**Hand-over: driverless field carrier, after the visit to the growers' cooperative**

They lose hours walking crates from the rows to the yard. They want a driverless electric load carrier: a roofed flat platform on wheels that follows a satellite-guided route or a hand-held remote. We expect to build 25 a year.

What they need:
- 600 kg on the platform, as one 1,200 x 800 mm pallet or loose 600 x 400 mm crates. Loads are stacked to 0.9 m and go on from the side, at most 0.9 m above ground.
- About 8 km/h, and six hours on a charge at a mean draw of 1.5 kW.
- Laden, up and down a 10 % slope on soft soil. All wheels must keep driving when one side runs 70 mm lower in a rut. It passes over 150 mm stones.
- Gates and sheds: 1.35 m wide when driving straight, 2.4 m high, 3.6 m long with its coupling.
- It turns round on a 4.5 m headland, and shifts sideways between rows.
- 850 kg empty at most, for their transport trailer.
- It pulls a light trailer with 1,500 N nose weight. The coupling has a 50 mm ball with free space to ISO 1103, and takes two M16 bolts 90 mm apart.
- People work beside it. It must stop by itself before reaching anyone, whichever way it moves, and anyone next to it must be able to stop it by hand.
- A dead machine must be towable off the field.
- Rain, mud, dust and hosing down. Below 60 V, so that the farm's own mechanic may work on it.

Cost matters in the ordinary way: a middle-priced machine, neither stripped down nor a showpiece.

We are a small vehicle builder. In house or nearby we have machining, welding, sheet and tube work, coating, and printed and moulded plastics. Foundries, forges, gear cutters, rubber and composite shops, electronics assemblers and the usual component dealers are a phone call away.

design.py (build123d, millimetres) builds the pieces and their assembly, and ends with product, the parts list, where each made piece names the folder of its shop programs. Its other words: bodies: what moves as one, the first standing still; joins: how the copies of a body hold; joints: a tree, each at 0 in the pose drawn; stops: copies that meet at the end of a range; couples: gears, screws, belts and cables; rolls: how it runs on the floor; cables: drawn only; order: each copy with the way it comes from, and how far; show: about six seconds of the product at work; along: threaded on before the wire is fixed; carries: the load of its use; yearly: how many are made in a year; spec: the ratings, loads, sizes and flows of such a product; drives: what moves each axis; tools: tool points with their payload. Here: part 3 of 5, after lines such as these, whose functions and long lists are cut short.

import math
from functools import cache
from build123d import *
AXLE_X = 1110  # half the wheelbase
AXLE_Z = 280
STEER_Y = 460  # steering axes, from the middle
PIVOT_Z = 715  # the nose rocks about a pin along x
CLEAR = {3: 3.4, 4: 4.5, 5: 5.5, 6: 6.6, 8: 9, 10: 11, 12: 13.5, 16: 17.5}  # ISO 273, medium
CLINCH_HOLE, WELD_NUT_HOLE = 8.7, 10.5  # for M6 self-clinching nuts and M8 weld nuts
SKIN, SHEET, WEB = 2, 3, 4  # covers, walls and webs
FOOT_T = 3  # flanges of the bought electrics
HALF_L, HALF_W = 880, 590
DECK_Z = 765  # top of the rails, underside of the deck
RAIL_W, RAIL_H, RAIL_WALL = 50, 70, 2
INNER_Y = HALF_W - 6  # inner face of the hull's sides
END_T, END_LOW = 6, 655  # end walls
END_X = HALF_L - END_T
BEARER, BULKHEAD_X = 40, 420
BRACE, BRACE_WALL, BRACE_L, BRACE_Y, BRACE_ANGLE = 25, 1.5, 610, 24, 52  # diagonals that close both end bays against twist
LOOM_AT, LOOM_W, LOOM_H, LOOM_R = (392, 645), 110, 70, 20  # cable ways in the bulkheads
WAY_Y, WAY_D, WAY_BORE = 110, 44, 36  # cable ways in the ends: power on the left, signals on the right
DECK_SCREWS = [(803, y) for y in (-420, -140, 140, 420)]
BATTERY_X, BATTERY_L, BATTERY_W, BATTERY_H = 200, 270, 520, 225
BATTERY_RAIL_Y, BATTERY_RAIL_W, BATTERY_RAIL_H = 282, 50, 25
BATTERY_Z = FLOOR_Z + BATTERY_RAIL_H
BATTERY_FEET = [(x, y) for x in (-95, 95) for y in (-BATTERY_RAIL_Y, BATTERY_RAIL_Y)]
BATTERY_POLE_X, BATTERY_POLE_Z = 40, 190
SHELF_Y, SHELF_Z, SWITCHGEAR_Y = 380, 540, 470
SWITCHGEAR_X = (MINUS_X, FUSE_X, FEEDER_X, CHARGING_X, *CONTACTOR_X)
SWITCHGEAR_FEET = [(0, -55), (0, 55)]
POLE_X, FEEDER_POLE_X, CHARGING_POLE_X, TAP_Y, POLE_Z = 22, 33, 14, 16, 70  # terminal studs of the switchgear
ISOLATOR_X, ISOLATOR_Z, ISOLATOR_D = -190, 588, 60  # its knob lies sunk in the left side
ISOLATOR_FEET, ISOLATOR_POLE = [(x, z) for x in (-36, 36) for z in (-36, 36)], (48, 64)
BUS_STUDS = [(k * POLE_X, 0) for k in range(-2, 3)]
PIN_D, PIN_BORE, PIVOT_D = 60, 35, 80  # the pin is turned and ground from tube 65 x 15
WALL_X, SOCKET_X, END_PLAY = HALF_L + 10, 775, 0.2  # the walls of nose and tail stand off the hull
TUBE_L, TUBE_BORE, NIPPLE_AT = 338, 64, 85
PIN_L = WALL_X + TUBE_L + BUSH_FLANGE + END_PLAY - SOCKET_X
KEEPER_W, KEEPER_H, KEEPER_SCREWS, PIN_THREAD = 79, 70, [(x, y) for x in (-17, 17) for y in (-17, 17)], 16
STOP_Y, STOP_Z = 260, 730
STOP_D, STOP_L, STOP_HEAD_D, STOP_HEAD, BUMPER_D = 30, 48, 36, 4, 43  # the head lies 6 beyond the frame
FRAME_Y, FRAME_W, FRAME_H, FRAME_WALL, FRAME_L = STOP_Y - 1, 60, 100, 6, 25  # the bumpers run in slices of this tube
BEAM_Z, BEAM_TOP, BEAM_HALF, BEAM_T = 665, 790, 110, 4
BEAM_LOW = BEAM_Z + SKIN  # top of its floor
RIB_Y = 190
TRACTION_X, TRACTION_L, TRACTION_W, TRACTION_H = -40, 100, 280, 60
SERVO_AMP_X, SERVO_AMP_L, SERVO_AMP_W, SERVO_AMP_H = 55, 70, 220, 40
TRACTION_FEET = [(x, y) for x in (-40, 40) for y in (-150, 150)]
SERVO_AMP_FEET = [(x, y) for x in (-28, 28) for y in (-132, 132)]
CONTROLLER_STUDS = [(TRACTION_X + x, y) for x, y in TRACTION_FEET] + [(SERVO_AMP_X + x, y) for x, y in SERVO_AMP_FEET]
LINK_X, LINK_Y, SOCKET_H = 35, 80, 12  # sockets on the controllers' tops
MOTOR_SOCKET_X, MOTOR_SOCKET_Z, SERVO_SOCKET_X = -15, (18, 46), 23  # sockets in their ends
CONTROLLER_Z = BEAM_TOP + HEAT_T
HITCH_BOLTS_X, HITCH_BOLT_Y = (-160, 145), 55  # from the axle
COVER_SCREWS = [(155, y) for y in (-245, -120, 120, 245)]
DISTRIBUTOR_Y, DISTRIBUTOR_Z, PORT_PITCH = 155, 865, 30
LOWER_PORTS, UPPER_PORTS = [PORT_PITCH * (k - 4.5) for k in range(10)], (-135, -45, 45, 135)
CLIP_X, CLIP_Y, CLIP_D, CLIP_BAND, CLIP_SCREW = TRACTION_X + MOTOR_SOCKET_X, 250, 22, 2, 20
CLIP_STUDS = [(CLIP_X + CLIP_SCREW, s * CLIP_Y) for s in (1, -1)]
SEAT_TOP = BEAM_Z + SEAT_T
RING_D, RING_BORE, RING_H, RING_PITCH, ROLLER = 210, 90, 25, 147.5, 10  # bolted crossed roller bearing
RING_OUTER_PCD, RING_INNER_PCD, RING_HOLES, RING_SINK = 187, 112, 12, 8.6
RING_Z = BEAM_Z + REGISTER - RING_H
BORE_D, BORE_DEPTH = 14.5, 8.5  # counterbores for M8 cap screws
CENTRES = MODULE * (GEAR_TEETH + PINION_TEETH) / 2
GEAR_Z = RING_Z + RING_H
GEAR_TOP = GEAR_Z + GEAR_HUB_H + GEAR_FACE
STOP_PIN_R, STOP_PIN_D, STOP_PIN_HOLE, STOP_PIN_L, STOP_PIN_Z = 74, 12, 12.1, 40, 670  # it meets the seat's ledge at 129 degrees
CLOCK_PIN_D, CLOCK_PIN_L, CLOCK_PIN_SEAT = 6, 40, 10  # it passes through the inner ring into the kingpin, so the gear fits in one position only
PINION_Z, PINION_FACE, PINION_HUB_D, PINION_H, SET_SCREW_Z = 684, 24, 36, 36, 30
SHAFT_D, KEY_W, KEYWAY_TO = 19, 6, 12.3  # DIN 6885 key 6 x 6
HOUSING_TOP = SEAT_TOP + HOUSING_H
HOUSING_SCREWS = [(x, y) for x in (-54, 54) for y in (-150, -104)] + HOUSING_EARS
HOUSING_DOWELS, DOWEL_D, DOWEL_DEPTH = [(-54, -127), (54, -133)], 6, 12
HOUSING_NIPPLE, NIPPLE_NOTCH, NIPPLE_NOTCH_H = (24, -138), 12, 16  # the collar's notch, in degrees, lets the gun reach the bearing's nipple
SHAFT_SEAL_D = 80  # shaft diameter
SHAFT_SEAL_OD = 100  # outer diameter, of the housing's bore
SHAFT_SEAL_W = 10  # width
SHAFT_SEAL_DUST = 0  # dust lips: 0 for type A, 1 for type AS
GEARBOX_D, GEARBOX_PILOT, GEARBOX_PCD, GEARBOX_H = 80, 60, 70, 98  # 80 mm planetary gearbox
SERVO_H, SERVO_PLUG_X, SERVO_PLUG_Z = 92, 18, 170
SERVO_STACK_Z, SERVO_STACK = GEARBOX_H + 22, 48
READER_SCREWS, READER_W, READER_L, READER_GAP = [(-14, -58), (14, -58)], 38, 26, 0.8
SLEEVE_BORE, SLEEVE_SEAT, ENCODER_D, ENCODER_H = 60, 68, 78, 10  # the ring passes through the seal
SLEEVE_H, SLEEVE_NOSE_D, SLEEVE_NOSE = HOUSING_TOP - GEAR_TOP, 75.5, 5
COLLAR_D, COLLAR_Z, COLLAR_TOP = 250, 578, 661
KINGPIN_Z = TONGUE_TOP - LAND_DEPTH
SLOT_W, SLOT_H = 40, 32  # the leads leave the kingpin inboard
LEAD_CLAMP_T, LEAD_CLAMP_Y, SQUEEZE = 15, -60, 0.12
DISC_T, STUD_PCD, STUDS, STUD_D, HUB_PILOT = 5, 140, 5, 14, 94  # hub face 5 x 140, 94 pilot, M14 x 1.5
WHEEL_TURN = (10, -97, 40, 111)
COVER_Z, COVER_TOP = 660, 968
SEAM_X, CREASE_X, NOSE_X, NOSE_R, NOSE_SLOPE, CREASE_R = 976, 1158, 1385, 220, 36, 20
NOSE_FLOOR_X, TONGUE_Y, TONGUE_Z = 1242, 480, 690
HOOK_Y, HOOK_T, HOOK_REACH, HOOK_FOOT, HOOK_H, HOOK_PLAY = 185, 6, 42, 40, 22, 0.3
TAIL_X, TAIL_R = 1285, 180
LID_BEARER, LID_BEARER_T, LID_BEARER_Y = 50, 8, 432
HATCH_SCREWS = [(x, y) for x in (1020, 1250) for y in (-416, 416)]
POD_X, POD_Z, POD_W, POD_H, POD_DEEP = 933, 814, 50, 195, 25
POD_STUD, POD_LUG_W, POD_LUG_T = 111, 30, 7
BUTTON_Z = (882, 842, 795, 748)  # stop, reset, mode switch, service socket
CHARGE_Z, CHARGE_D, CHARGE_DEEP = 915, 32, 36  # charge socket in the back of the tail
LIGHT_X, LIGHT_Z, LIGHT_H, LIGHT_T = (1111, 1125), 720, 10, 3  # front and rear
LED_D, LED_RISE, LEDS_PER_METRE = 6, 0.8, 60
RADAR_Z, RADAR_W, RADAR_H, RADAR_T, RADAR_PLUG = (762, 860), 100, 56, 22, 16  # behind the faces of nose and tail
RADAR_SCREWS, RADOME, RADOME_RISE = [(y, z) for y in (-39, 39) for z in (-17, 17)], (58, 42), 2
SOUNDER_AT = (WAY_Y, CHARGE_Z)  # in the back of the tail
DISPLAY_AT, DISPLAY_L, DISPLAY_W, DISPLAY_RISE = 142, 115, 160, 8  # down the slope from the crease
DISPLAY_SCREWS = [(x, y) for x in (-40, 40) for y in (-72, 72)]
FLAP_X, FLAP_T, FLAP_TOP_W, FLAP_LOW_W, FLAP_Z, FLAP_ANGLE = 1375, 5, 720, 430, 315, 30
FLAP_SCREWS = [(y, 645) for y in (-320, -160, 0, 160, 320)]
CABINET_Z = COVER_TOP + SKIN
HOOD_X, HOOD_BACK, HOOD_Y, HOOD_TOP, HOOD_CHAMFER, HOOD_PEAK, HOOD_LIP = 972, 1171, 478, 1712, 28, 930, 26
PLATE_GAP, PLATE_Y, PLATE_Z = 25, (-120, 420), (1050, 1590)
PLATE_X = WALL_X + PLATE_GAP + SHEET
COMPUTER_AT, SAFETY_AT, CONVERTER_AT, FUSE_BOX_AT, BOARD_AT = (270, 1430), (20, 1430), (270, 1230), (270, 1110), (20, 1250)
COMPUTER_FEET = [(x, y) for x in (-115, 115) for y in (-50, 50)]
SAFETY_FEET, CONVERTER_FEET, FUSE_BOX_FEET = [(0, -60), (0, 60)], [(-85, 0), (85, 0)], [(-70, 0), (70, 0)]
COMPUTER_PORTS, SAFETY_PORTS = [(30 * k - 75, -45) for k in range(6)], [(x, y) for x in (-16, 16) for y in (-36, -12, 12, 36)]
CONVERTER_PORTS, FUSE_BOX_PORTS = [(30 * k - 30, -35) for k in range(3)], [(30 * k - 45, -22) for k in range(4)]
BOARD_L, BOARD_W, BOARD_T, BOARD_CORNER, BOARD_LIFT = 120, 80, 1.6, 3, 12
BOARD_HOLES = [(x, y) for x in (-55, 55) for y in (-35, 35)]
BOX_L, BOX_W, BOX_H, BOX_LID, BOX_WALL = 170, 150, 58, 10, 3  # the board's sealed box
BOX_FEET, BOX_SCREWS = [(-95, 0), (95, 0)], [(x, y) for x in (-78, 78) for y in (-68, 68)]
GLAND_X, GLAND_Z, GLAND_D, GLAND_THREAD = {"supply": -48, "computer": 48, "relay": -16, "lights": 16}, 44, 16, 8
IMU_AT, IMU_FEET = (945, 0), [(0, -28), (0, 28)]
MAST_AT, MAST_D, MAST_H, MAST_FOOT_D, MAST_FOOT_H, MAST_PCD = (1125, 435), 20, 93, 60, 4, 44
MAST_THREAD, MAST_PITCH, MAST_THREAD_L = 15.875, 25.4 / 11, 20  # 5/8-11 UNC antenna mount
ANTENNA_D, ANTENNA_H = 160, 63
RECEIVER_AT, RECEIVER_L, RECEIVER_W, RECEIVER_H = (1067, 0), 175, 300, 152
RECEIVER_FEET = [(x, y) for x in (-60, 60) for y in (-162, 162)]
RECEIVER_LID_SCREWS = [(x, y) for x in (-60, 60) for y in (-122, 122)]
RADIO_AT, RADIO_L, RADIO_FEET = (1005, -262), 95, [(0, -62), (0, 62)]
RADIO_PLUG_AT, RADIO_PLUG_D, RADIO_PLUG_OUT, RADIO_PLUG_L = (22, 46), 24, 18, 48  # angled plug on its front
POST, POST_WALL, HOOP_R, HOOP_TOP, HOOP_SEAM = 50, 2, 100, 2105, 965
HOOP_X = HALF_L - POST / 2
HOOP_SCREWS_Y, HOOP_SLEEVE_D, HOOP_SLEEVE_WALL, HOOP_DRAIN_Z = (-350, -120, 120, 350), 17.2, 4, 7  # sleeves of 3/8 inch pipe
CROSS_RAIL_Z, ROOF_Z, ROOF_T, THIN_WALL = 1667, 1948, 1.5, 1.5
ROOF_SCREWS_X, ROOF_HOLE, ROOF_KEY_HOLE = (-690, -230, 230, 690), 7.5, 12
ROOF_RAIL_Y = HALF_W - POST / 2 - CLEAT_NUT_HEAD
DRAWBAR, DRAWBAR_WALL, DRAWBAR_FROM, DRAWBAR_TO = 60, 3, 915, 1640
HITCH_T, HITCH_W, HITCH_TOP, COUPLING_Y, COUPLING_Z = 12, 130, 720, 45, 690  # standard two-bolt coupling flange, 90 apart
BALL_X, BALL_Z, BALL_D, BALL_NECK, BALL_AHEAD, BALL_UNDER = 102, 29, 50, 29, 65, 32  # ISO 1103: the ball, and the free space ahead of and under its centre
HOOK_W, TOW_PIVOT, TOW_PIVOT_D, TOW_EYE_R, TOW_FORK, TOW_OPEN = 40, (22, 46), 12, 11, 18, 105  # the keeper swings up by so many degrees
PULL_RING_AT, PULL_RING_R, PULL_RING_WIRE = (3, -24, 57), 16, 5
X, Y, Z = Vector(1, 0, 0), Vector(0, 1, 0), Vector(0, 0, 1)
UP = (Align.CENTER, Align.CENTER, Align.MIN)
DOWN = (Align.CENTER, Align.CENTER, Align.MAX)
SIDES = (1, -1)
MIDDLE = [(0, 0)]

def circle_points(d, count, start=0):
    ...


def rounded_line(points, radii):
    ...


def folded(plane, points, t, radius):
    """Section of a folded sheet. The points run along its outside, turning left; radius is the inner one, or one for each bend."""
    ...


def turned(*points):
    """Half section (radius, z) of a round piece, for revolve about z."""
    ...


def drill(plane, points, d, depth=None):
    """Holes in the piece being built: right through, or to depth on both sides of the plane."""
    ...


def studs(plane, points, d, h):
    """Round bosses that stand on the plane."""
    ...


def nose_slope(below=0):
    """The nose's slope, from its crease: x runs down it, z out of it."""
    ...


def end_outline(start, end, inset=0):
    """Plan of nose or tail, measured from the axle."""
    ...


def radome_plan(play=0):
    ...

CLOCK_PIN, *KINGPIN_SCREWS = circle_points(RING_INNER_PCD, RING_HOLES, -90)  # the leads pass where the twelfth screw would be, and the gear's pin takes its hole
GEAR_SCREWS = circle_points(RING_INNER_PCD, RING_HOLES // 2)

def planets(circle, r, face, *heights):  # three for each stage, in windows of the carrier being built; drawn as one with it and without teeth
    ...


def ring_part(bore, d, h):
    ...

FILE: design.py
def make_shaft_seal_seal():
    r, h, w = SHAFT_SEAL_D / 2, (SHAFT_SEAL_OD - SHAFT_SEAL_D) / 2, SHAFT_SEAL_W  # h is the room between shaft and housing
    ring = [(0.93, 0), (1, 0.1), (1, 0.9), (0.93, 1), (0.76, 1), (0.72, 0.95), (0.72, 0.28)]
    # the lip touches the shaft at 0.72 of the width: steep (45 deg) on the oil side, shallow (25 deg) on the air side
    lip = [(0.3, 0.28), (0.25, 0.42), (0.3, 0.56), (0.3, 0.76), (0.36, 0.8), (0.36, 0.88), (0.3, 0.95), (0.23, 0.95), (0, 0.72), (0.205, 0.28), (0.22, 0)]
    with BuildPart() as seal:
        with BuildSketch(Plane.XZ):
            with BuildLine():
                Polyline(*[(r + a * h, b * w) for a, b in ring], *[(r + a * w, b * w) for a, b in lip], close=True)
            make_face()
            with Locations((r + 0.34 * w, 0.66 * w)):
                Circle(0.07 * w)  # the garter spring, in its groove, a little to the air side of the edge
            if SHAFT_SEAL_DUST:
                with BuildLine():
                    Polyline(*[(r + a * w, b * w) for a, b in [(0.25, 0.02), (0.25, 0.2), (0, 0.1), (0, 0.04)]], close=True)
                make_face()
        revolve(axis=Axis.Z)
    return seal.part


def make_steering_gearbox():
    with BuildPart() as case:
        Cylinder(GEARBOX_D / 2, GEARBOX_H - 22, align=UP)
        Cylinder(GEARBOX_PILOT / 2 - 0.01, 4, align=DOWN)
        with BuildSketch(Plane.XY.offset(GEARBOX_H)):
            RectangleRounded(GEARBOX_D, GEARBOX_D, 8)
        extrude(amount=-22)
        revolve(turned((0, -4), (13, -4), (13, 0), (23.5, 0), (23.5, 33), (34, 33), (34, 84), (12, 84), (12, GEARBOX_H), (0, GEARBOX_H)), mode=Mode.SUBTRACT)
        drill(Plane.XY, circle_points(GEARBOX_PCD, 4, 45), 6, 12)
    return case.part


def make_steering_shaft():
    """The gearbox's output shaft with its key, and the planet carriers."""
    shoulder, r = PINION_Z + PINION_H - HOUSING_TOP, SHAFT_D / 2 - 0.01
    with BuildPart() as shaft:
        revolve(turned((0, 62), (6.5, 62), (6.5, 82), (30, 82), (30, 35), (12.48, 35), (12.48, shoulder), (r, shoulder), (r, shoulder - 34), (r - 1, shoulder - 35), (0, shoulder - 35)))
        with Locations((0, 0, shoulder - 2)):
            Box(KEYWAY_TO - 0.3, KEY_W - 0.02, 30, align=(Align.MIN, Align.CENTER, Align.MAX))
        planets(44, 11, 14, 46, 70)
    return shaft.part


def make_steering_output_bearing():  # 32005, two back to back, static 32.5 kN each
    return ring_part(25, 47, 15)


def make_steering_servo():
    """The motor's housing, with the encoder's cap and two sockets."""
    low, top = GEARBOX_H, GEARBOX_H + SERVO_H
    with BuildPart() as servo:
        with BuildSketch(Plane.XY.offset(low)) as body:
            Rectangle(GEARBOX_D, GEARBOX_D)
            chamfer(body.vertices(), 12)
        extrude(amount=SERVO_H)
        studs(Plane.XY.offset(top), [(0, 0)], 62, 20)
        studs(Plane.XZ.offset(GEARBOX_D / 2), [(s * SERVO_PLUG_X, SERVO_PLUG_Z) for s in SIDES], 18, 14)
        revolve(turned((0, low), (8, low), (8, low + 4), (14, low + 4), (14, low + 12), (36, low + 12), (36, top - 12), (14, top - 12), (14, top - 4), (8, top - 4), (8, top), (28, top), (28, top + 17), (0, top + 17)),
                mode=Mode.SUBTRACT)
    return servo.part


def make_steering_stator():
    return ring_part(39, 72, SERVO_STACK)


def make_steering_rotor():
    """Magnets, shaft and sun gear."""
    with BuildPart() as rotor:
        studs(Plane.XY.offset(63), [(0, 0)], 11.96, GEARBOX_H + SERVO_H - 58)
        studs(Plane.XY.offset(SERVO_STACK_Z), [(0, 0)], 38, SERVO_STACK)
    return rotor.part


def make_steering_motor_bearing():  # 6001
    return ring_part(12, 28, 8)


def make_steering_encoder():
    with BuildPart() as encoder:
        revolve(turned((9, 0), (20, 0), (20, 12), (0, 12), (0, 6), (9, 6)))
    return encoder.part


def make_angle_ring():
    return ring_part(SLEEVE_SEAT, ENCODER_D, ENCODER_H)


def make_angle_reader():
    with BuildPart() as reader:
        with Locations((0, -ENCODER_D / 2 - READER_GAP)):
            Box(READER_W, READER_L, ENCODER_H, align=(Align.CENTER, Align.MAX, Align.MIN))
        drill(Plane.XY, READER_SCREWS, CLEAR[3])
    return reader.part


def make_bumper():
    return ring_part(STOP_D - 1, BUMPER_D, STOP_L - STOP_HEAD - 2)


def make_grease_nipple():  # DIN 71412 A, M6
    with BuildPart() as nipple:
        with BuildSketch():
            RegularPolygon(3.5, 6, major_radius=False, rotation=30)
        extrude(amount=3)
        revolve(turned((0, -5.5), (2.4, -5.5), (3, -4.9), (3, 3), (2.45, 4.4), (2.45, 5.8), (3.25, 6.8), (3.25, 7.9), (1.6, 10.5), (0, 10.5)))
        with Locations((0, 0, 10.5)):
            Cylinder(1, 1, mode=Mode.SUBTRACT)
        with Locations((0, 0, 9.6)):
            Sphere(0.9)  # the ball that closes it
        with Locations((0, 0, -5.5)):
            Cylinder(1.25, 8.5, align=UP, mode=Mode.SUBTRACT)
    return nipple.part


# ================================================================ bought: electrics
def footed_case(l, w, h, feet, d, foot=FOOT_T, r=4):
    """A case on a flange that takes screws of size d; call it inside BuildPart."""
    xs, ys = [x for x, y in feet], [y for x, y in feet]
    extrude(Face(Wire.make_rect(max(l, 2 * max(xs) + 3 * d), max(w, 2 * max(ys) + 3 * d))), amount=foot, dir=Z)
    with BuildSketch() as plan:
        RectangleRounded(l, w, r)
    extrude(plan.sketch, amount=h)
    drill(Plane.XY, feet, CLEAR[d] + 0.4)


def fins(l, w, h, count, deep=8):
    with Locations((0, 0, h)):
        with GridLocations(l / count, 0, count - 1, 1):
            Box(l / count - 3, w, deep, align=DOWN, mode=Mode.SUBTRACT)


def make_battery():
    with BuildPart() as battery:
        footed_case(BATTERY_L, BATTERY_W, BATTERY_H, BATTERY_FEET, 8, 4, 12)
        studs(Plane.XZ.offset(-BATTERY_W / 2 - 20), [(s * BATTERY_POLE_X, BATTERY_POLE_Z) for s in SIDES], 26, 20)
        studs(Plane.XZ.offset(BATTERY_W / 2), [(s * BATTERY_POLE_X, BATTERY_POLE_Z) for s in SIDES], 16, 12)  # data in and out
        with Locations(*[(0, s * 170, BATTERY_H) for s in SIDES]):
            Box(120, 40, 20, align=DOWN, mode=Mode.SUBTRACT)  # grips
    return battery.part


def make_main_fuse():
    with BuildPart() as fuse:
        footed_case(90, 50, POLE_Z - 25, SWITCHGEAR_FEET, 5)
        studs(Plane.XY, [(s * POLE_X, 0) for s in SIDES], 18, POLE_Z)
        studs(Plane.XY, [(0, s * TAP_Y) for s in SIDES], 11, POLE_Z)  # taps
    return fuse.part


def make_feeder_fuses():
    """The supply comes to the first stud; the other two are fused for the wheels, and the small ones for the steering."""
    with BuildPart() as fuses:
        footed_case(110, 50, POLE_Z - 25, SWITCHGEAR_FEET, 5)
        studs(Plane.XY, [(k * FEEDER_POLE_X, 0) for k in (-1, 0, 1)], 18, POLE_Z)
        studs(Plane.XY, [(s * FEEDER_POLE_X / 2, TAP_Y) for s in SIDES], 11, POLE_Z)
    return fuses.part


def make_battery_isolator():
    """Its flange seals against the inside of the wall; z points into the hull, y up."""
    high, deep = ISOLATOR_POLE
    with BuildPart() as isolator:
        footed_case(68, 64, deep + 16, ISOLATOR_FEET, 5, r=24)
        Cylinder(ISOLATOR_D / 2, SKIN, align=DOWN)
        Cylinder(ISOLATOR_D / 2 - 2, 2 * 22, mode=Mode.SUBTRACT)
        with BuildSketch():
            SlotOverall(ISOLATOR_D - 12, 10, rotation=90)  # its knob
        extrude(amount=22)
        studs(Plane((0, 0, deep), X, Y), [(s * POLE_X, 0) for s in SIDES], 18, high)
    return isolator.part


def make_contactor():
    with BuildPart() as contactor:
        footed_case(68, 68, POLE_Z - 12, SWITCHGEAR_FEET, 5, r=30)
        studs(Plane.XY, [(s * POLE_X, 0) for s in SIDES], 14, POLE_Z)
        studs(Plane.XY, [(0, -22)], 10, POLE_Z)  # coil plug
    return contactor.part


def make_charge_contactor():
    with BuildPart() as contactor:
        footed_case(48, 48, POLE_Z - 20, SWITCHGEAR_FEET, 5, r=20)
        studs(Plane.XY, [(s * CHARGING_POLE_X, 0) for s in SIDES], 11, POLE_Z)
        studs(Plane.XY, [(0, -TAP_Y)], 10, POLE_Z)  # coil plug
    return contactor.part


def make_bus_bar():
    with BuildPart() as bar:
        with Locations((0, 0, POLE_Z - 25)):
            Box(108, 25, 6, align=UP)
        studs(Plane.XY.offset(POLE_Z - 40), BUS_STUDS, 12, 40)
    return bar.part


def make_bus_bar_base():
    with BuildPart() as base:
        footed_case(110, 40, POLE_Z - 25, SWITCHGEAR_FEET, 5)
        drill(Plane.XY.offset(POLE_Z - 25), BUS_STUDS, 12, 15)
    return base.part


def make_traction_controller():
    with BuildPart() as case:
        footed_case(TRACTION_L, TRACTION_W, TRACTION_H, TRACTION_FEET, 5)
        fins(TRACTION_L, TRACTION_W, TRACTION_H, 10)
        for s in SIDES:
            for z, d in zip(MOTOR_SOCKET_Z, (28, 15)):  # motor; encoder and brake
                studs(Plane((0, s * TRACTION_W / 2, z), X, (0, s, 0)), [(MOTOR_SOCKET_X, 0)], d, 14)
        studs(Plane((-TRACTION_L / 2, 0, 30), Y, -X), [(y, 0) for y in (-80, -20, 20, 80)], 18, SOCKET_H)  # CAN; minus; plus; brake supply and torque-off
        studs(Plane.XY, [(LINK_X, s * LINK_Y) for s in SIDES], 15, TRACTION_H + SOCKET_H)  # CAN and minus for the steering
    return case.part


def make_steering_controller():
    with BuildPart() as case:
        footed_case(SERVO_AMP_L, SERVO_AMP_W, SERVO_AMP_H, SERVO_AMP_FEET, 5)
        for s in SIDES:
            studs(Plane((0, s * SERVO_AMP_W / 2, 24), X, (0, s, 0)), [(k * SERVO_SOCKET_X, 0) for k in (-1, 0, 1)], 15, 10)
        studs(Plane.XY, [(0, k * LINK_Y) for k in (-1, 0, 1)], 15, SERVO_AMP_H + SOCKET_H)  # CAN and torque-off; plus; minus
    return case.part


def make_distributor():
    """Lies along x, with fourteen M12 ports in two rows; those that are free are capped."""
    with BuildPart() as box:
        footed_case(2 * DISTRIBUTOR_Y - 24, 2 * PORT_PITCH + 2, 18, [(s * DISTRIBUTOR_Y, 0) for s in SIDES], 5, r=6)
        studs(Plane.XY, [(x, -PORT_PITCH / 2) for x in LOWER_PORTS] + [(x, PORT_PITCH / 2) for x in UPPER_PORTS], 15, 28)
    return box.part


def make_radar():  # its front seals on the inside of the cover, round the window that its radome looks through
    with BuildPart() as radar:
        with BuildSketch():
            RectangleRounded(RADAR_W, RADAR_H, 10)
        extrude(amount=-RADAR_T)
        extrude(radome_plan(), amount=SKIN + RADOME_RISE)
        fillet(radar.faces().sort_by(Axis.Z)[-1].edges(), 1.5)
        studs(Plane.XY.offset(-RADAR_T - RADAR_PLUG), MIDDLE, RADAR_PLUG, RADAR_PLUG)
        drill(Plane.XY, RADAR_SCREWS, 4, 8)
    return radar.part


def make_computer():
    with BuildPart() as case:
        footed_case(210, 130, 65, COMPUTER_FEET, 4)
        with Locations((0, 20)):
            fins(210, 90, 65, 16)
        studs(Plane.XY, COMPUTER_PORTS, 15, 75)
    return case.part


def make_safety_relay():
    with BuildPart() as case:
        footed_case(70, 100, 95, SAFETY_FEET, 4, r=2)
        studs(Plane.XY, SAFETY_PORTS, 14, 103)
    return case.part


def make_converter():
    with BuildPart() as case:
        footed_case(150, 95, 42, CONVERTER_FEET, 4)
        with Locations((0, 12)):
            fins(150, 71, 42, 12)
        studs(Plane.XY, CONVERTER_PORTS, 12, 50)
    return case.part


def make_fuse_box():
    with BuildPart() as case:
        footed_case(120, 70, 32, FUSE_BOX_FEET, 4)
        with Locations((0, 12)):
            Box(110, 36, 48, align=UP)  # clip-on cover over the blades
        studs(Plane.XY, FUSE_BOX_PORTS, 14, 42)
    return case.part


def box_shell(h, floor):
    """Walls and corner posts of the board's box or its lid, with the floor at the height given; call it inside BuildPart."""
    with BuildSketch() as outside:
        RectangleRounded(BOX_L, BOX_W, 7)
    extrude(outside.sketch, amount=h)
    with BuildSketch(Plane.XY.offset(floor)) as inside:
        Rectangle(BOX_L - 2 * BOX_WALL, BOX_W - 2 * BOX_WALL)
        with Locations(*BOX_SCREWS):
            Circle(7, mode=Mode.SUBTRACT)
    extrude(inside.sketch, amount=h if floor < h / 2 else -h, mode=Mode.SUBTRACT)

def make_board_box():
    wall = Plane.XZ.offset(BOX_W / 2 - GLAND_THREAD)
    with BuildPart() as box:
        box_shell(BOX_H, BOX_WALL)
        Box(2 * BOX_FEET[1][0] + 14, 60, FOOT_T, align=UP)
        studs(Plane.XY, BOARD_HOLES, 7, BOARD_LIFT)
        studs(wall, [(x, GLAND_Z) for x in GLAND_X.values()], 22, GLAND_THREAD)
        drill(wall, [(x, GLAND_Z) for x in GLAND_X.values()], GLAND_D, 2 * GLAND_THREAD)
        drill(Plane.XY.offset(BOARD_LIFT), BOARD_HOLES, 3, 8)
        drill(Plane.XY.offset(BOX_H), BOX_SCREWS, 4, 9)
        drill(Plane.XY, BOX_FEET, CLEAR[4] + 0.4)
    return box.part


def make_board_box_lid():  # the gasket that is moulded into its rim is left out
    with BuildPart() as lid:
        box_shell(BOX_LID, BOX_LID - BOX_WALL)
        drill(Plane.XY, BOX_SCREWS, CLEAR[4])
    return lid.part


def make_cable_gland():  # M16 x 1.5; its seal closes on the cable
    with BuildPart() as gland:
        with BuildSketch():
            RegularPolygon(9.5, 6, major_radius=False)
        extrude(amount=3.5)
        revolve(turned((0, -GLAND_THREAD), (GLAND_D / 2, -GLAND_THREAD), (GLAND_D / 2, 0), (7.6, 0), (7.6, 5.5), (10.6, 5.5), (10.6, 19), (7.6, 25), (0, 25)))
        Hole(5)
    return gland.part


def make_charge_socket():
    r = CHARGE_D / 2
    with BuildPart() as socket:
        revolve(turned((0, -CHARGE_DEEP), (r - 2, -CHARGE_DEEP), (r - 2, -16), (r, -16), (r, 0), (r + 7, 0), (r + 7, 4), (r + 3, 4), (r + 3, 18), (r + 1, 20), (0, 20)))
    return socket.part


def make_charge_switch():  # clips under the socket's barrel, where the plug presses it
    r = CHARGE_D / 2 - 2
    with BuildPart() as switch:
        with BuildSketch(Plane.XY.offset(-CHARGE_DEEP)):
            with Locations((0, -r / 2)):
                RectangleRounded(2 * r - 2, 2 * r, 2, align=(Align.CENTER, Align.MAX))
            Circle(r, mode=Mode.SUBTRACT)
        extrude(amount=CHARGE_DEEP / 2)
    return switch.part


def make_charge_socket_nut():
    return nut_part(CHARGE_D, 39, 6, 7)


def make_inertial_unit():
    with BuildPart() as case:
        footed_case(42, 42, 24, IMU_FEET, 4)
        studs(Plane.XY, [(0, 0)], 12, 34)
    return case.part


def make_gnss_receiver():
    with BuildPart() as box:
        footed_case(RECEIVER_L, RECEIVER_W, RECEIVER_H, RECEIVER_FEET, 5, r=24)
        fillet(box.faces().sort_by(Axis.Z)[-1].edges(), 20)
        with BuildSketch(Plane.XY.offset(RECEIVER_H - 30)):  # the lid's seam
            RectangleRounded(RECEIVER_L + 2, RECEIVER_W + 2, 25)
            RectangleRounded(RECEIVER_L - 2, RECEIVER_W - 2, 23, mode=Mode.SUBTRACT)
        extrude(amount=1, mode=Mode.SUBTRACT)
        for s in SIDES:
            studs(Plane((0, s * RECEIVER_W / 2, 35), X, (0, s, 0)), [(30, 0)], 14, 14)
        drill(Plane.XY.offset(RECEIVER_H), RECEIVER_LID_SCREWS, 10, 6)  # the lid's screws lie sunk
        Cylinder(10, 16, align=DOWN)
    return box.part


def make_radio():
    with BuildPart() as box:
        footed_case(RADIO_L, 105, 82, RADIO_FEET, 5)
    return box.part


def make_radio_plug():  # z points out of the radio, and the leads leave along y
    with BuildPart() as plug:
        Cylinder(RADIO_PLUG_D / 2 + 2, RADIO_PLUG_OUT + RADIO_PLUG_D / 2 + 2, align=UP)
        fillet(plug.edges().sort_by(Axis.Z)[-1], 4)
        studs(Plane((0, 0, RADIO_PLUG_OUT), X, Y), [(0, 0)], RADIO_PLUG_D - 4, RADIO_PLUG_L)
        studs(Plane((0, RADIO_PLUG_L - 14, RADIO_PLUG_OUT), X, Y), [(0, 0)], RADIO_PLUG_D, 10)  # gland nut
    return plug.part


def make_antenna():
    r = ANTENNA_D / 2
    with BuildPart() as antenna:
        with BuildSketch(Plane.XZ):
            with BuildLine():
                Polyline((0, ANTENNA_H), (0, MAST_THREAD_L + 2), (MAST_THREAD / 2, MAST_THREAD_L + 2), (MAST_THREAD / 2, 0), (22, 0), (30, 12), (r - 14, 30), (r, 33), (r, 40))
                ThreePointArc((r, 40), (r - 8, 48), (r - 22, 54))
                TangentArc((0, ANTENNA_H), (r - 22, 54), tangent=(1, 0))
            make_face()
        revolve()
        studs(Plane.XY, [(-36, 0)], 11, 20)  # TNC socket
    return antenna.part


def make_display():
    with BuildPart() as display:
        with BuildSketch():
            RectangleRounded(DISPLAY_L, DISPLAY_W, 5)
        extrude(amount=DISPLAY_RISE)
        Box(DISPLAY_L - 20, DISPLAY_W - 36, 28, align=DOWN)
        with Locations((0, 0, DISPLAY_RISE)):
            Box(DISPLAY_L - 20, DISPLAY_W - 24, 0.6, align=DOWN, mode=Mode.SUBTRACT)
        drill(Plane.XY, DISPLAY_SCREWS, 4, 6.5)
        Cylinder(7, 38, align=DOWN)
    return display.part


def light_strip(start, end, radius):
    corners, cut = end_outline(end - radius - 60, end, -LIGHT_T), Plane.YZ.offset(start - AXLE_X)
    face = Wire(rounded_line([Vector(point) for point in corners], [radius + LIGHT_T] * 2))
    count = round(face.length * LEDS_PER_METRE / 1000)
    lamps = [Plane(face @ t, Z, (face % t).cross(Z)) for t in ((k + 0.5) / count for k in range(count))]
    with BuildPart() as strip:
        extrude(folded(Plane.XY, corners, LIGHT_T, radius), amount=LIGHT_H / 2, both=True)
        split(bisect_by=cut)
        with Locations(*[lamp for lamp in lamps if lamp.origin.X > cut.origin.X + LED_D]):
            Cylinder(LED_D / 2, 2 * LED_RISE)
    return strip.part


def make_front_light():
    return light_strip(LIGHT_X[0], NOSE_X, NOSE_R)


def make_rear_light():
    return light_strip(LIGHT_X[1], TAIL_X, TAIL_R)


def panel_device(d, h):
    """Bezel and M22 barrel of a panel device; call it inside BuildPart."""
    revolve(turned((0, -14), (11, -14), (11, 0), (d / 2, 0), (d / 2, h - 2), (d / 2 - 2, h), (0, h)))


def make_stop_button():
    with BuildPart() as body:
        panel_device(29.5, 11)
    return body.part


def make_stop_head():
    with BuildPart() as head:
        studs(Plane.XY.offset(11), [(0, 0)], 18, 10)
        studs(Plane.XY.offset(20), [(0, 0)], 36, 19)
        fillet(head.edges().sort_by(Axis.Z)[-1], 10)
    return head.part


def make_reset_button():
    with BuildPart() as body:
        panel_device(32, 9)
    return body.part


def make_reset_lens():
    with BuildPart() as lens:
        studs(Plane.XY.offset(9), [(0, 0)], 26, 4)
        fillet(lens.edges().sort_by(Axis.Z)[-1], 1.5)
    return lens.part


def make_mode_switch():
    with BuildPart() as switch:
        panel_device(40, 12)
        with BuildSketch(Plane.XY.offset(12)):
            SlotOverall(32, 8, rotation=-40)
        extrude(amount=10)
    return switch.part


def make_service_socket():
    with BuildPart() as socket:
        panel_device(40, 10)
        studs(Plane.XY, [(0, 0)], 30, 18)  # its cap
    return socket.part


def make_sounder():
    with BuildPart() as sounder:
        panel_device(44, 18)
        drill(Plane.XY.offset(18), MIDDLE + circle_points(20, 6), 5, 4)
    return sounder.part


def make_contact_block():
    """Fixing ring and contacts behind the panel."""
    with BuildPart() as block:
        Cylinder(14.5, 12, align=DOWN)
        with Locations((0, 0, -12)):
            Box(38, 29, 32, align=DOWN)
        Cylinder(11, 12, align=DOWN, mode=Mode.SUBTRACT)
    return block.part


def grommet(panel):
    r, bore = WAY_D / 2, WAY_BORE / 2
    with BuildPart() as ring:
        revolve(turned((bore, -2), (r + 3, -2), (r + 3, 0), (r, 0), (r, panel), (r + 3, panel), (r + 3, panel + 2), (bore, panel + 2)))
    return ring.part


def make_lead_clip():  # band and lining are drawn as one
    r = CLIP_D / 2 + CLIP_BAND
    with BuildPart() as clip:
        with BuildSketch(Plane.XZ):
            Rectangle(CLIP_SCREW + 6, CLIP_BAND, align=(Align.MIN, Align.MIN))
            with Locations((0, r)):
                Circle(r)
                Circle(CLIP_D / 2, mode=Mode.SUBTRACT)
        extrude(amount=6, both=True)
        drill(Plane.XY, [(CLIP_SCREW, 0)], CLEAR[5])
    return clip.part


def make_edge_trim():
    """Lies all round a cable way of a bulkhead."""
    lip, wall = 6, 1.5
    with BuildPart() as trim:
        for reach, x, length in ((lip, -SKIN / 2 - wall, wall), (0, -SKIN / 2, SKIN), (lip, SKIN / 2, wall)):
            with BuildSketch(Plane.YZ.offset(x)):
                RectangleRounded(LOOM_W + 2 * reach, LOOM_H + 2 * reach, LOOM_R + reach)
                RectangleRounded(LOOM_W - 2 * wall, LOOM_H - 2 * wall, LOOM_R - wall, mode=Mode.SUBTRACT)
            extrude(amount=length)
    return trim.part


# ================================================================ bought: tow coupling, drawn from its flange
def make_tow_coupling():
    """The ball stands on the tip of its hook; with the keeper up, nothing lies in the ball's free space."""
    front, foot, (x, z), ring = BALL_X - BALL_AHEAD, BALL_Z - BALL_UNDER, TOW_PIVOT, make_pull_ring()
    with BuildPart() as coupling:
        with BuildSketch(Plane.YZ):
            RectangleRounded(HITCH_W, 56, 16)
        extrude(amount=16)
        with BuildSketch(Plane.XZ):
            with BuildLine():
                Polyline((66, -52), (16, -26), (0, -26), (0, 26), (2 * x - front, z), (front, z), (front, foot), (50, -16), (66, -16), (BALL_X - 16, foot), (BALL_X + 16, foot), (136, -14))
                ThreePointArc((136, -14), (106, -40), (66, -52))
            make_face()
            with Locations(TOW_PIVOT):
                Circle(front - x)
        extrude(amount=HOOK_W / 2, both=True)
        with Locations((x, 0, z - TOW_EYE_R - 0.3)):  # the keeper's fork, and its pivot
            Box(2 * front, TOW_FORK + 0.4, HOOK_W, align=UP, mode=Mode.SUBTRACT)
        studs(Plane.XZ.offset(-HOOK_W / 2 - 2), [TOW_PIVOT], TOW_PIVOT_D, HOOK_W + 2)
        studs(Plane.XZ.offset(HOOK_W / 2), [(PULL_RING_AT[0] + 9, PULL_RING_AT[2] - PULL_RING_R + 3)], 12, 10)  # head of the pin that locks the keeper, down or up
        add(ring, mode=Mode.SUBTRACT)
        drill(Plane.YZ, [(s * COUPLING_Y, 0) for s in SIDES], CLEAR[16])
    return coupling.part


def make_tow_keeper():
    """Hoods the ball; it lies on the floor of its fork when down, and with its heel when up."""
    (x, z), heel = TOW_PIVOT, 16
    (u, v), = circle_points(2 * heel, 1, 180 - TOW_OPEN + math.degrees(math.asin((TOW_EYE_R + 0.3) / heel)))
    with BuildPart() as keeper:
        with BuildSketch(Plane.XZ):
            Polygon((x, z - TOW_EYE_R - 0.3), (42, z - TOW_EYE_R - 0.3), (70, 48), (84, 56), (118, 56), (131, 44), (134, 22), (146, 22), (144, 52), (124, 72), (100, 72), (72, 62), (x + u, z + v), (x - TOW_EYE_R, z), align=None)
        extrude(amount=HOOK_W / 2 - 2, both=True)
        with Locations(*[(x, s * HOOK_W / 2, z) for s in SIDES]):
            Box(2 * heel + 4, HOOK_W - TOW_FORK, HOOK_W, mode=Mode.SUBTRACT)
        drill(Plane.XZ, [TOW_PIVOT], TOW_PIVOT_D + 0.1)
    return keeper.part


def make_tow_ball():
    with BuildPart() as ball:
        with Locations((BALL_X, 0, BALL_Z)):
            Sphere(BALL_D / 2)
            Cylinder(BALL_NECK / 2, BALL_UNDER, align=DOWN)
    return ball.part


def make_pull_ring():
    with BuildPart() as ring:
        with Locations(Plane(PULL_RING_AT, X, Y)):
            Torus(PULL_RING_R, PULL_RING_WIRE / 2)
    return ring.part


# ================================================================ bought: fasteners; a screw's shank points to -z
CAP_HEADS = {3: (5.5, 2.5), 4: (7, 3), 5: (8.5, 4), 6: (10, 5), 8: (13, 6), 10: (16, 8), 16: (24, 14)}  # ISO 4762: head, key
BUTTON_HEADS = {4: (7.6, 2.5), 5: (9.5, 3), 6: (10.5, 4)}  # ISO 7380: head, key
NUTS = {4: (7, 3.2, 5), 5: (8, 4.7, 6.2), 10: (16, 8.4, 11.4), 16: (24, 14.8, 19.6)}  # ISO 10511: flats, hexagon, height


def key_socket(top, key, deep):
    with BuildSketch(Plane.XY.offset(top)) as hexagon:
        RegularPolygon(key / 2, 6, major_radius=False)
    extrude(hexagon.sketch, amount=-deep, mode=Mode.SUBTRACT)


@cache
def cap_screw(d, length):
    head, key = CAP_HEADS[d]
    with BuildPart() as screw:
        revolve(turned((0, -length), (d / 2 - 0.5, -length), (d / 2, 0.5 - length), (d / 2, 0), (head / 2, 0), (head / 2, 0.9 * d), (head / 2 - 0.1 * d, d), (0, d)))
        key_socket(d, key, 0.55 * d)
    return screw.part


@cache
def button_screw(d, length):
    head, key = BUTTON_HEADS[d]
    with BuildPart() as screw:
        revolve(turned((0, -length), (d / 2 - 0.5, -length), (d / 2, 0.5 - length), (d / 2, 0), (head / 2, 0), (head / 2, 0.1 * d), (0.42 * head, 0.36 * d), (0.26 * head, 0.55 * d), (0, 0.55 * d)))
        key_socket(0.55 * d, key, 0.35 * d)
    return screw.part


def make_set_screw():
    with BuildPart() as screw:
        Cylinder(2.5, 6, align=DOWN)
        key_socket(0, 2.5, 2.5)
    return screw.part


def nut_part(d, flats, hexagon, high, flange=0):
    with BuildPart() as nut:
        with BuildSketch():
            RegularPolygon(flats / 2, 6, major_radius=False)
        extrude(amount=hexagon)
        Cylinder(0.47 * flats, high, align=UP)
        if flange:
            Cylinder(flange / 2, 2.5, align=UP)
        Hole(d / 2)
    return nut.part


def lock_nut(d):
    return nut_part(d, *NUTS[d])


def make_weld_nut():  # DIN 929 M8
    with BuildPart() as nut:
        with BuildSketch():
            RegularPolygon(7, 6, major_radius=False)
        extrude(amount=6.5)
        Cylinder(WELD_NUT_HOLE / 2 - 0.1, 0.9, align=DOWN)
        Hole(8 / 2)
    return nut.part


def make_wheel_nut():
    return nut_part(STUD_D, 19, 12, 14, 26)


def make_clinch_nut():
    with BuildPart() as nut:
        revolve(turned((3, -0.9), (CLINCH_HOLE / 2, -0.9), (CLINCH_HOLE / 2, 0), (5.5, 0), (5.5, 4), (3, 4)))
    return nut.part


def rivet_nut(d, hole, head, flange, neck, length):  # drawn before it is set, without its bulge
    with BuildPart() as nut:
        revolve(turned((d / 2, -length), (hole / 2, -length), (hole / 2, 0), (head / 2, 0), (head / 2, flange), (0.6 * d, flange), (0.6 * d, -neck), (d / 2, -neck)))
    return nut.part


def make_plate_standoff():
    with BuildPart() as standoff:
        Cylinder(5, PLATE_GAP, align=UP)
        drill(Plane.XY.offset(PLATE_GAP), [(0, 0)], 5, 12)
    return standoff.part


def pin_part(d, length):
    with BuildPart() as pin:
        Cylinder(d / 2, length, align=UP)
        chamfer(pin.edges().filter_by(GeomType.CIRCLE), 0.08 * d)
    return pin.part


@cache
def clinch_stud(d, length):
    with BuildPart() as stud:
        Cylinder(d / 2, length, align=UP)
    return stud.part


# ================================================================ where the copies stand
HALF_TURN = Rot(0, 0, 180)
TURNS = [Location(), HALF_TURN]  # front, rear
FRONT, REAR = ENDS = [turn * Pos(AXLE_X, 0, 0) for turn in TURNS]
CORNER_NAMES = ["front left", "front right", "rear left", "rear right"]
CORNERS = [Pos(e * AXLE_X, 0, 0) * turn * Pos(0, STEER_Y, 0) for e in SIDES for turn in TURNS]
AXLES = [corner * Plane((0, 0, AXLE_Z), -X, Y).location for corner in CORNERS]  # z points out of the wheel, y up
HUBS = [axle * Rot(0, 0, turn) for axle, turn in zip(AXLES, WHEEL_TURN)]
GEARBOXES = [corner * Pos(0, -CENTRES, HOUSING_TOP) for corner in CORNERS]
PINIONS = [corner * Pos(0, -CENTRES, PINION_Z) for corner in CORNERS]
PODS = [end * Plane((POD_X - AXLE_X, s * (HALF_W - SKIN), POD_Z), -s * X, s * Y).location for end in ENDS for s in SIDES]
HOOPS = [turn * Pos(HOOP_X, 0, DECK_Z) for turn in TURNS]
CLEATS = [hoop * Plane((0, s * (ROOF_RAIL_Y - POST / 2 - WEB / 2), ROOF_Z - POST / 2 - DECK_Z), X, -s * Y).location for hoop in HOOPS for s in SIDES]
BATTERIES = [Pos(s * BATTERY_X, 0, BATTERY_Z) for s in SIDES]
SWITCHGEAR = [Pos(x, SWITCHGEAR_Y, SHELF_Z) for x in SWITCHGEAR_X]
ISOLATOR = Plane((ISOLATOR_X, INNER_Y, ISOLATOR_Z), X, -Y).location
DISPLAY = FRONT * nose_slope().location * Pos(DISPLAY_AT, 0)
RADARS = [turn * Plane((x - SKIN, 0, z), Y, X).location for turn, x, z in zip(TURNS, (NOSE_X, TAIL_X), RADAR_Z)]
CHARGE_SOCKET_AT, SOUNDER = [HALF_TURN * Plane((TAIL_X, *at), Y, X).location for at in ((-WAY_Y, CHARGE_Z), SOUNDER_AT)]
MASTS = [REAR * Pos(MAST_AT[0] - AXLE_X, s * MAST_AT[1], HOOD_TOP) for s in SIDES]
COUPLING = REAR * Pos(DRAWBAR_TO + HITCH_T - AXLE_X, 0, COUPLING_Z)
COMPUTER, SAFETY, CONVERTER, FUSE_BOX, BOARD = [REAR * Plane((PLATE_X - AXLE_X, *at), Y, X).location for at in (COMPUTER_AT, SAFETY_AT, CONVERTER_AT, FUSE_BOX_AT, BOARD_AT)]
IMU = HALF_TURN * Pos(*IMU_AT, CABINET_Z + WEB)
RECEIVER, RADIO = [REAR * Pos(x - AXLE_X, y, HOOD_TOP) for x, y in (RECEIVER_AT, RADIO_AT)]
RADIO_PLUG = RADIO * Plane((-RADIO_L / 2, *RADIO_PLUG_AT), Z, -X).location


def on(frames, *spots, way=Z):
    """A place at each spot of each frame, with the piece's z along way."""
    frames = frames if isinstance(frames, list) else [frames]
    turn = Location() if way == Z else Plane((0, 0, 0), z_dir=way).location
    return [frame * Pos(*spot) * turn for frame in frames for spot in spots or [(0, 0, 0)]]


def level(points, z):
    return [(x, y, z) for x, y in points]


def across(x, points):
    return [(x, y, z) for y, z in points]


def in_pods(k, z=0):
    return on(PODS, (0, BUTTON_Z[k] - POD_Z, SKIN - POD_DEEP + z))


def under_feet(z, *units):
    """A place at each foot of each (frame, feet), z above the face that the unit stands on."""
    return [place for frames, feet in units for place in on(frames, *level(feet, z))]


HULL = Location()
DISTRIBUTORS = [turn * Plane((WALL_X + SHEET, 0, DISTRIBUTOR_Z), Y, X).location for turn in TURNS]
DISTRIBUTOR_FEET = [(s * DISTRIBUTOR_Y, 0) for s in SIDES]
ON_PLATE = [(COMPUTER, COMPUTER_FEET), (SAFETY, SAFETY_FEET), (CONVERTER, CONVERTER_FEET), (FUSE_BOX, FUSE_BOX_FEET), (BOARD, BOX_FEET)]
ON_HOOD = [(RECEIVER, RECEIVER_FEET), (RADIO, RADIO_FEET)]
STOPS = [(s * STOP_Y, STOP_Z) for s in SIDES]
HITCH_BOLTS = [(x, s * HITCH_BOLT_Y) for x in HITCH_BOLTS_X for s in SIDES]
ROOF_SCREWS = [(x, s * ROOF_RAIL_Y) for x in ROOF_SCREWS_X for s in SIDES]
PIN_END = SOCKET_X + PIN_L

places = {
    # hull
    "Belly tub": on(HULL),
    "Left hull side": on(HULL, (0, INNER_Y + SKIN / 2, 0)),
    "Right hull side": on(HULL, (0, -INNER_Y - SKIN / 2, 0)),
    "Side rail": on(HULL, *[(0, s * (HALF_W - RAIL_W / 2), DECK_Z - RAIL_H / 2) for s in SIDES]),
    "Rail cap": on(TURNS, *[(HALF_L - SHEET, s * (HALF_W - RAIL_W / 2), DECK_Z - RAIL_H / 2) for s in SIDES]),
    "Deck bearer": on(HULL, *[(x, 0, DECK_Z - BEARER / 2) for x in (BULKHEAD_X, -BULKHEAD_X, 0)]),
    "Deck brace": [turn * Pos(BULKHEAD_X + BEARER / 2, 0, DECK_Z - END_T - BRACE / 2) * Rot(flip, 0, 0) * Pos(0, BRACE_Y) * Rot(0, 0, BRACE_ANGLE) for turn in TURNS for flip in (0, 180)],
    "Bulkhead": on(TURNS, (BULKHEAD_X, 0, 0)),
    "Keel": on(TURNS, *[(0, s * (PIVOT_D + WEB) / 2, 0) for s in SIDES]),
    "End wall": on(TURNS, (END_X, 0, 0)),
    "End ledge": on(TURNS, (END_X, 0, DECK_Z)),
    "Pivot socket": on(TURNS, (SOCKET_X, 0, PIVOT_Z), way=X),
    "Battery rail": on(HULL, *[(0, s * BATTERY_RAIL_Y, BATTERY_Z) for s in SIDES]),
    "Rail weld nut": on(HULL, *[(e * BATTERY_X + x, s * BATTERY_RAIL_Y, BATTERY_Z - SHEET) for s in SIDES for e in SIDES for x, y in BATTERY_FEET if y > 0], way=-Z),
    "Ledge weld nut": on(HOOPS, *[(0, y, -END_T) for y in HOOP_SCREWS_Y], way=-Z),
    "Edge trim": on(TURNS, *[(BULKHEAD_X, s * LOOM_AT[0], LOOM_AT[1]) for s in SIDES]),
    "Power shelf": on(HULL, (0, 0, SHELF_Z)),
    "Deck": on(HULL, (0, 0, DECK_Z)),
    "Deck screw, thread lock": on(TURNS, *level(DECK_SCREWS, DECK_Z + SHEET)),
    "Hull grommet": on(TURNS, *[(END_X, s * WAY_Y, PIVOT_Z) for s in SIDES], way=X),
    # supply
    "Battery": BATTERIES,
    "Battery screw, thread lock": on(BATTERIES, *level(BATTERY_FEET, 4)),
    "Bus bar": SWITCHGEAR[:1],
    "Bus bar base": SWITCHGEAR[:1],
    "Battery isolator": on(ISOLATOR),
    "Isolator stud": on(ISOLATOR, *level(ISOLATOR_FEET, -SKIN)),
    "Isolator nut": on(ISOLATOR, *level(ISOLATOR_FEET, FOOT_T)),
    "Main fuse": SWITCHGEAR[1:2],
    "Feeder fuses": SWITCHGEAR[2:3],
    "Charge contactor": SWITCHGEAR[3:4],
    "Contactor": SWITCHGEAR[4:],
    "Switchgear stud": on(SWITCHGEAR, *level(SWITCHGEAR_FEET, -SKIN)),
    "Switchgear nut": on(SWITCHGEAR, *level(SWITCHGEAR_FEET, FOOT_T)),
    # pivots
    "Pivot pin": [turn * Plane((SOCKET_X, 0, PIVOT_Z), Y, X).location for turn in TURNS],
    "Pin keeper": [turn * Plane((x, 0, PIVOT_Z), Y, X).location for turn in TURNS for x in (SOCKET_X - END_T, PIN_END)],
    "Keeper screw, thread lock": [p for turn in TURNS for x, way in ((SOCKET_X - END_T, -X), (PIN_END + END_T, X)) for p in on(turn, *[(x, y, PIVOT_Z + z) for y, z in KEEPER_SCREWS], way=way)],
    "Pivot tube": [turn * Plane((WALL_X, 0, PIVOT_Z), Y, X).location for turn in TURNS],
    "Grease nipple": on(TURNS, (WALL_X + NIPPLE_AT, 0, PIVOT_Z + PIVOT_D / 2)),
    "Stop frame": on(HULL, *[(WALL_X + SHEET, s * FRAME_Y, STOP_Z) for s in SIDES]),
    "Pivot bush": [p for turn in TURNS for x, way in ((WALL_X, -X), (WALL_X + TUBE_L, X)) for p in on(turn, (x, 0, PIVOT_Z), way=way)],
    "Rock stop": on(HULL, *across(HALF_L, STOPS), way=X),
    "Rock bumper": on(HULL, *across(HALF_L + 2, STOPS), way=X),
    "Stop screw, thread lock": on(HULL, *across(END_X, STOPS), way=-X),
    "Lock spacer": on(HALF_TURN, *across(HALF_L, STOPS), way=X),
    "Lock bolt": on(HALF_TURN, *across(END_X, STOPS), way=-X),
    "Lock nut": on(HALF_TURN, *across(WALL_X + SHEET, STOPS), way=X),
    # end beams
    "End beam": ENDS,
    "Beam floor": on(ENDS, (0, 0, BEAM_Z)),
    "Beam rib": on(ENDS, *[(0, s * RIB_Y, 0) for s in SIDES]),
    "Hitch bearer": on(REAR, *[(0, s * HITCH_BOLT_Y, BEAM_LOW) for s in SIDES]),
    "Steering seat": on(CORNERS, (0, 0, BEAM_Z)),
    "Nose wall": on(HULL, (WALL_X, 0, 0)),
    "Tail wall": on(HALF_TURN, (WALL_X, 0, 0)),
    "Heat plate": on(ENDS, (0, 0, BEAM_TOP)),
    "Traction controller": on(ENDS, (TRACTION_X, 0, CONTROLLER_Z)),
    "Steering controller": on(ENDS, (SERVO_AMP_X, 0, CONTROLLER_Z)),
    "Controller stud": on(ENDS, *level(CONTROLLER_STUDS, BEAM_TOP - BEAM_T)),
    "Controller nut": on(ENDS, *level(CONTROLLER_STUDS, CONTROLLER_Z + FOOT_T)),
    "Distributor": DISTRIBUTORS,
    "Distributor screw": on(DISTRIBUTORS, *level(DISTRIBUTOR_FEET, -SHEET), way=-Z),
    "Distributor nut": on(DISTRIBUTORS, *level(DISTRIBUTOR_FEET, FOOT_T)),
    "Lead clip": on(ENDS, *[(CLIP_X, s * CLIP_Y, BEAM_TOP) for s in SIDES]),
    "Clip stud": on(ENDS, *level(CLIP_STUDS, BEAM_TOP - BEAM_T)),
    "Clip nut": on(ENDS, *level(CLIP_STUDS, BEAM_TOP + CLIP_BAND)),
    # nose and tail
    "Nose band": on(FRONT),
    "Nose lip": on(HULL, (SEAM_X, 0, COVER_TOP - SKIN)),
    "Nose skirt": on(FRONT),
    "Nose top": on(FRONT),
    "Nose floor": on(FRONT, (0, 0, BEAM_Z)),
    "Nose tongue": on(HULL, *[(SEAM_X, s * TONGUE_Y, COVER_TOP - SKIN) for s in SIDES]) + [Plane((SEAM_X, s * (HALF_W - SKIN), TONGUE_Z), X, s * Y).location for s in SIDES],
    "Nose hook": on(HULL, *[(TAIL_X + 2, s * HOOK_Y, BEAM_Z) for s in SIDES]),
    "Nose nut": on(FRONT, *level(COVER_SCREWS, BEAM_LOW)),
    "Nose screw, thread lock": on(FRONT, *level(COVER_SCREWS, BEAM_Z - SHEET), way=-Z),
    "Flap angle": on(HULL, (FLAP_X, 0, BEAM_Z - SHEET)),
    "Front flap": on(HULL, (FLAP_X, 0, 0)),
    "Flap strip": on(HULL, (FLAP_X + FLAP_T, 0, 0)),
    "Flap screw": on(HULL, *across(FLAP_X + FLAP_T + SHEET, FLAP_SCREWS), way=X),
    "Flap nut": on(HULL, *across(FLAP_X - SHEET, FLAP_SCREWS), way=-X),
    "Display": on(DISPLAY),
    "Display screw, nylon patch": on(DISPLAY, *level(DISPLAY_SCREWS, -SKIN), way=-Z),
    "Front light": on(FRONT, (0, 0, LIGHT_Z)),
    "Rear light": on(REAR, (0, 0, LIGHT_Z)),
    "Tail skirt": on(REAR),
    "Charge socket": on(CHARGE_SOCKET_AT),
    "Charge socket switch": on(CHARGE_SOCKET_AT),
    "Charge socket nut": on(CHARGE_SOCKET_AT, (0, 0, -SKIN), way=-Z),
    "Sounder": on(SOUNDER),
    "Sounder terminals": on(SOUNDER, (0, 0, -SKIN)),
    "Radar": RADARS,
    "Radar screw, nylon patch": on(RADARS, *level(RADAR_SCREWS, SKIN)),
    "Tail lid": on(REAR, (0, 0, COVER_TOP)),
    "Lid bearer": [REAR * Pos(0, 0, COVER_TOP - LID_BEARER_T / 2) * Rot(turn, 0, 0) for turn in (0, 180)],
    "Tail hatch": on(REAR, (0, 0, COVER_TOP)),
    "Hatch screw, thread lock": on(HALF_TURN, *level(HATCH_SCREWS, COVER_TOP + SKIN)),
    "Button pod": PODS,
    "Pod stud": on(PODS, *[(0, s * POD_STUD, SKIN) for s in SIDES], way=-Z),
    "Pod nut": on(PODS, *[(0, s * POD_STUD, -POD_LUG_T) for s in SIDES], way=-Z),
    "Emergency stop body": in_pods(0),
    "Emergency stop head": in_pods(0),
    "Emergency stop contacts": in_pods(0, -SHEET),
    "Reset button": in_pods(1),
    "Reset lens": in_pods(1),
    "Reset contacts": in_pods(1, -SHEET),
    "Mode switch": in_pods(2),
    "Mode contacts": in_pods(2, -SHEET),
    "Service socket": in_pods(3),
    "Service terminals": in_pods(3, -SHEET),
    # steering
    "Slewing outer ring": on(CORNERS, (0, 0, RING_Z)),
    "Slewing inner ring": on(CORNERS, (0, 0, RING_Z)),
    "Bearing screw, thread lock": on(CORNERS, *level(circle_points(RING_OUTER_PCD, RING_HOLES, 15), RING_Z + RING_SINK), way=-Z),
    "Bearing nipple": on(CORNERS, (0, -RING_D / 2, RING_Z + RING_H / 2), way=-Y),
    "Steering seal": on(CORNERS, (0, 0, RING_Z)),
    "Kingpin": on(CORNERS, (0, 0, KINGPIN_Z)),
    "Kingpin screw, thread lock": on(CORNERS, *level(KINGPIN_SCREWS, COLLAR_Z + BORE_DEPTH), way=-Z),
    "Lead clamp": [Plane((e * AXLE_X, s * (STEER_Y + LEAD_CLAMP_Y), KINGPIN_Z + SLOT_H / 2), e * X, -e * Y).location for e in SIDES for s in SIDES],
    "Steering gear": on(CORNERS, (0, 0, GEAR_Z)),
    "Gear screw, thread lock": on(CORNERS, *level(GEAR_SCREWS, GEAR_TOP - BORE_DEPTH)),
    "Steering stop pin": on(CORNERS, (0, STOP_PIN_R, STOP_PIN_Z)),
    "Clocking pin": on(CORNERS, (*CLOCK_PIN, GEAR_Z + CLOCK_PIN_SEAT - CLOCK_PIN_L)),
    "Encoder sleeve": on(CORNERS, (0, 0, GEAR_TOP)),
    "Angle encoder ring": on(CORNERS, (0, 0, GEAR_TOP + SLEEVE_H)),
    "Angle encoder reader": on(CORNERS, (0, 0, HOUSING_TOP)),
    "Reader screw, thread lock": on(CORNERS, *level(READER_SCREWS, HOUSING_TOP + ENCODER_H)),
    "Steering housing": on(CORNERS, (0, 0, SEAT_TOP)),
    "Housing seal": on(CORNERS, (0, 0, HOUSING_TOP), way=-Z),
    "Housing screw, thread lock": on(CORNERS, *level(HOUSING_SCREWS, HOUSING_TOP)),
    "Housing dowel": on(CORNERS, *level(HOUSING_DOWELS, SEAT_TOP - 10)),

    "Housing nipple": on(CORNERS, (*HOUSING_NIPPLE, BEAM_Z), way=-Z),
    "Lead cup": on(CORNERS, (0, 0, HOUSING_TOP)),
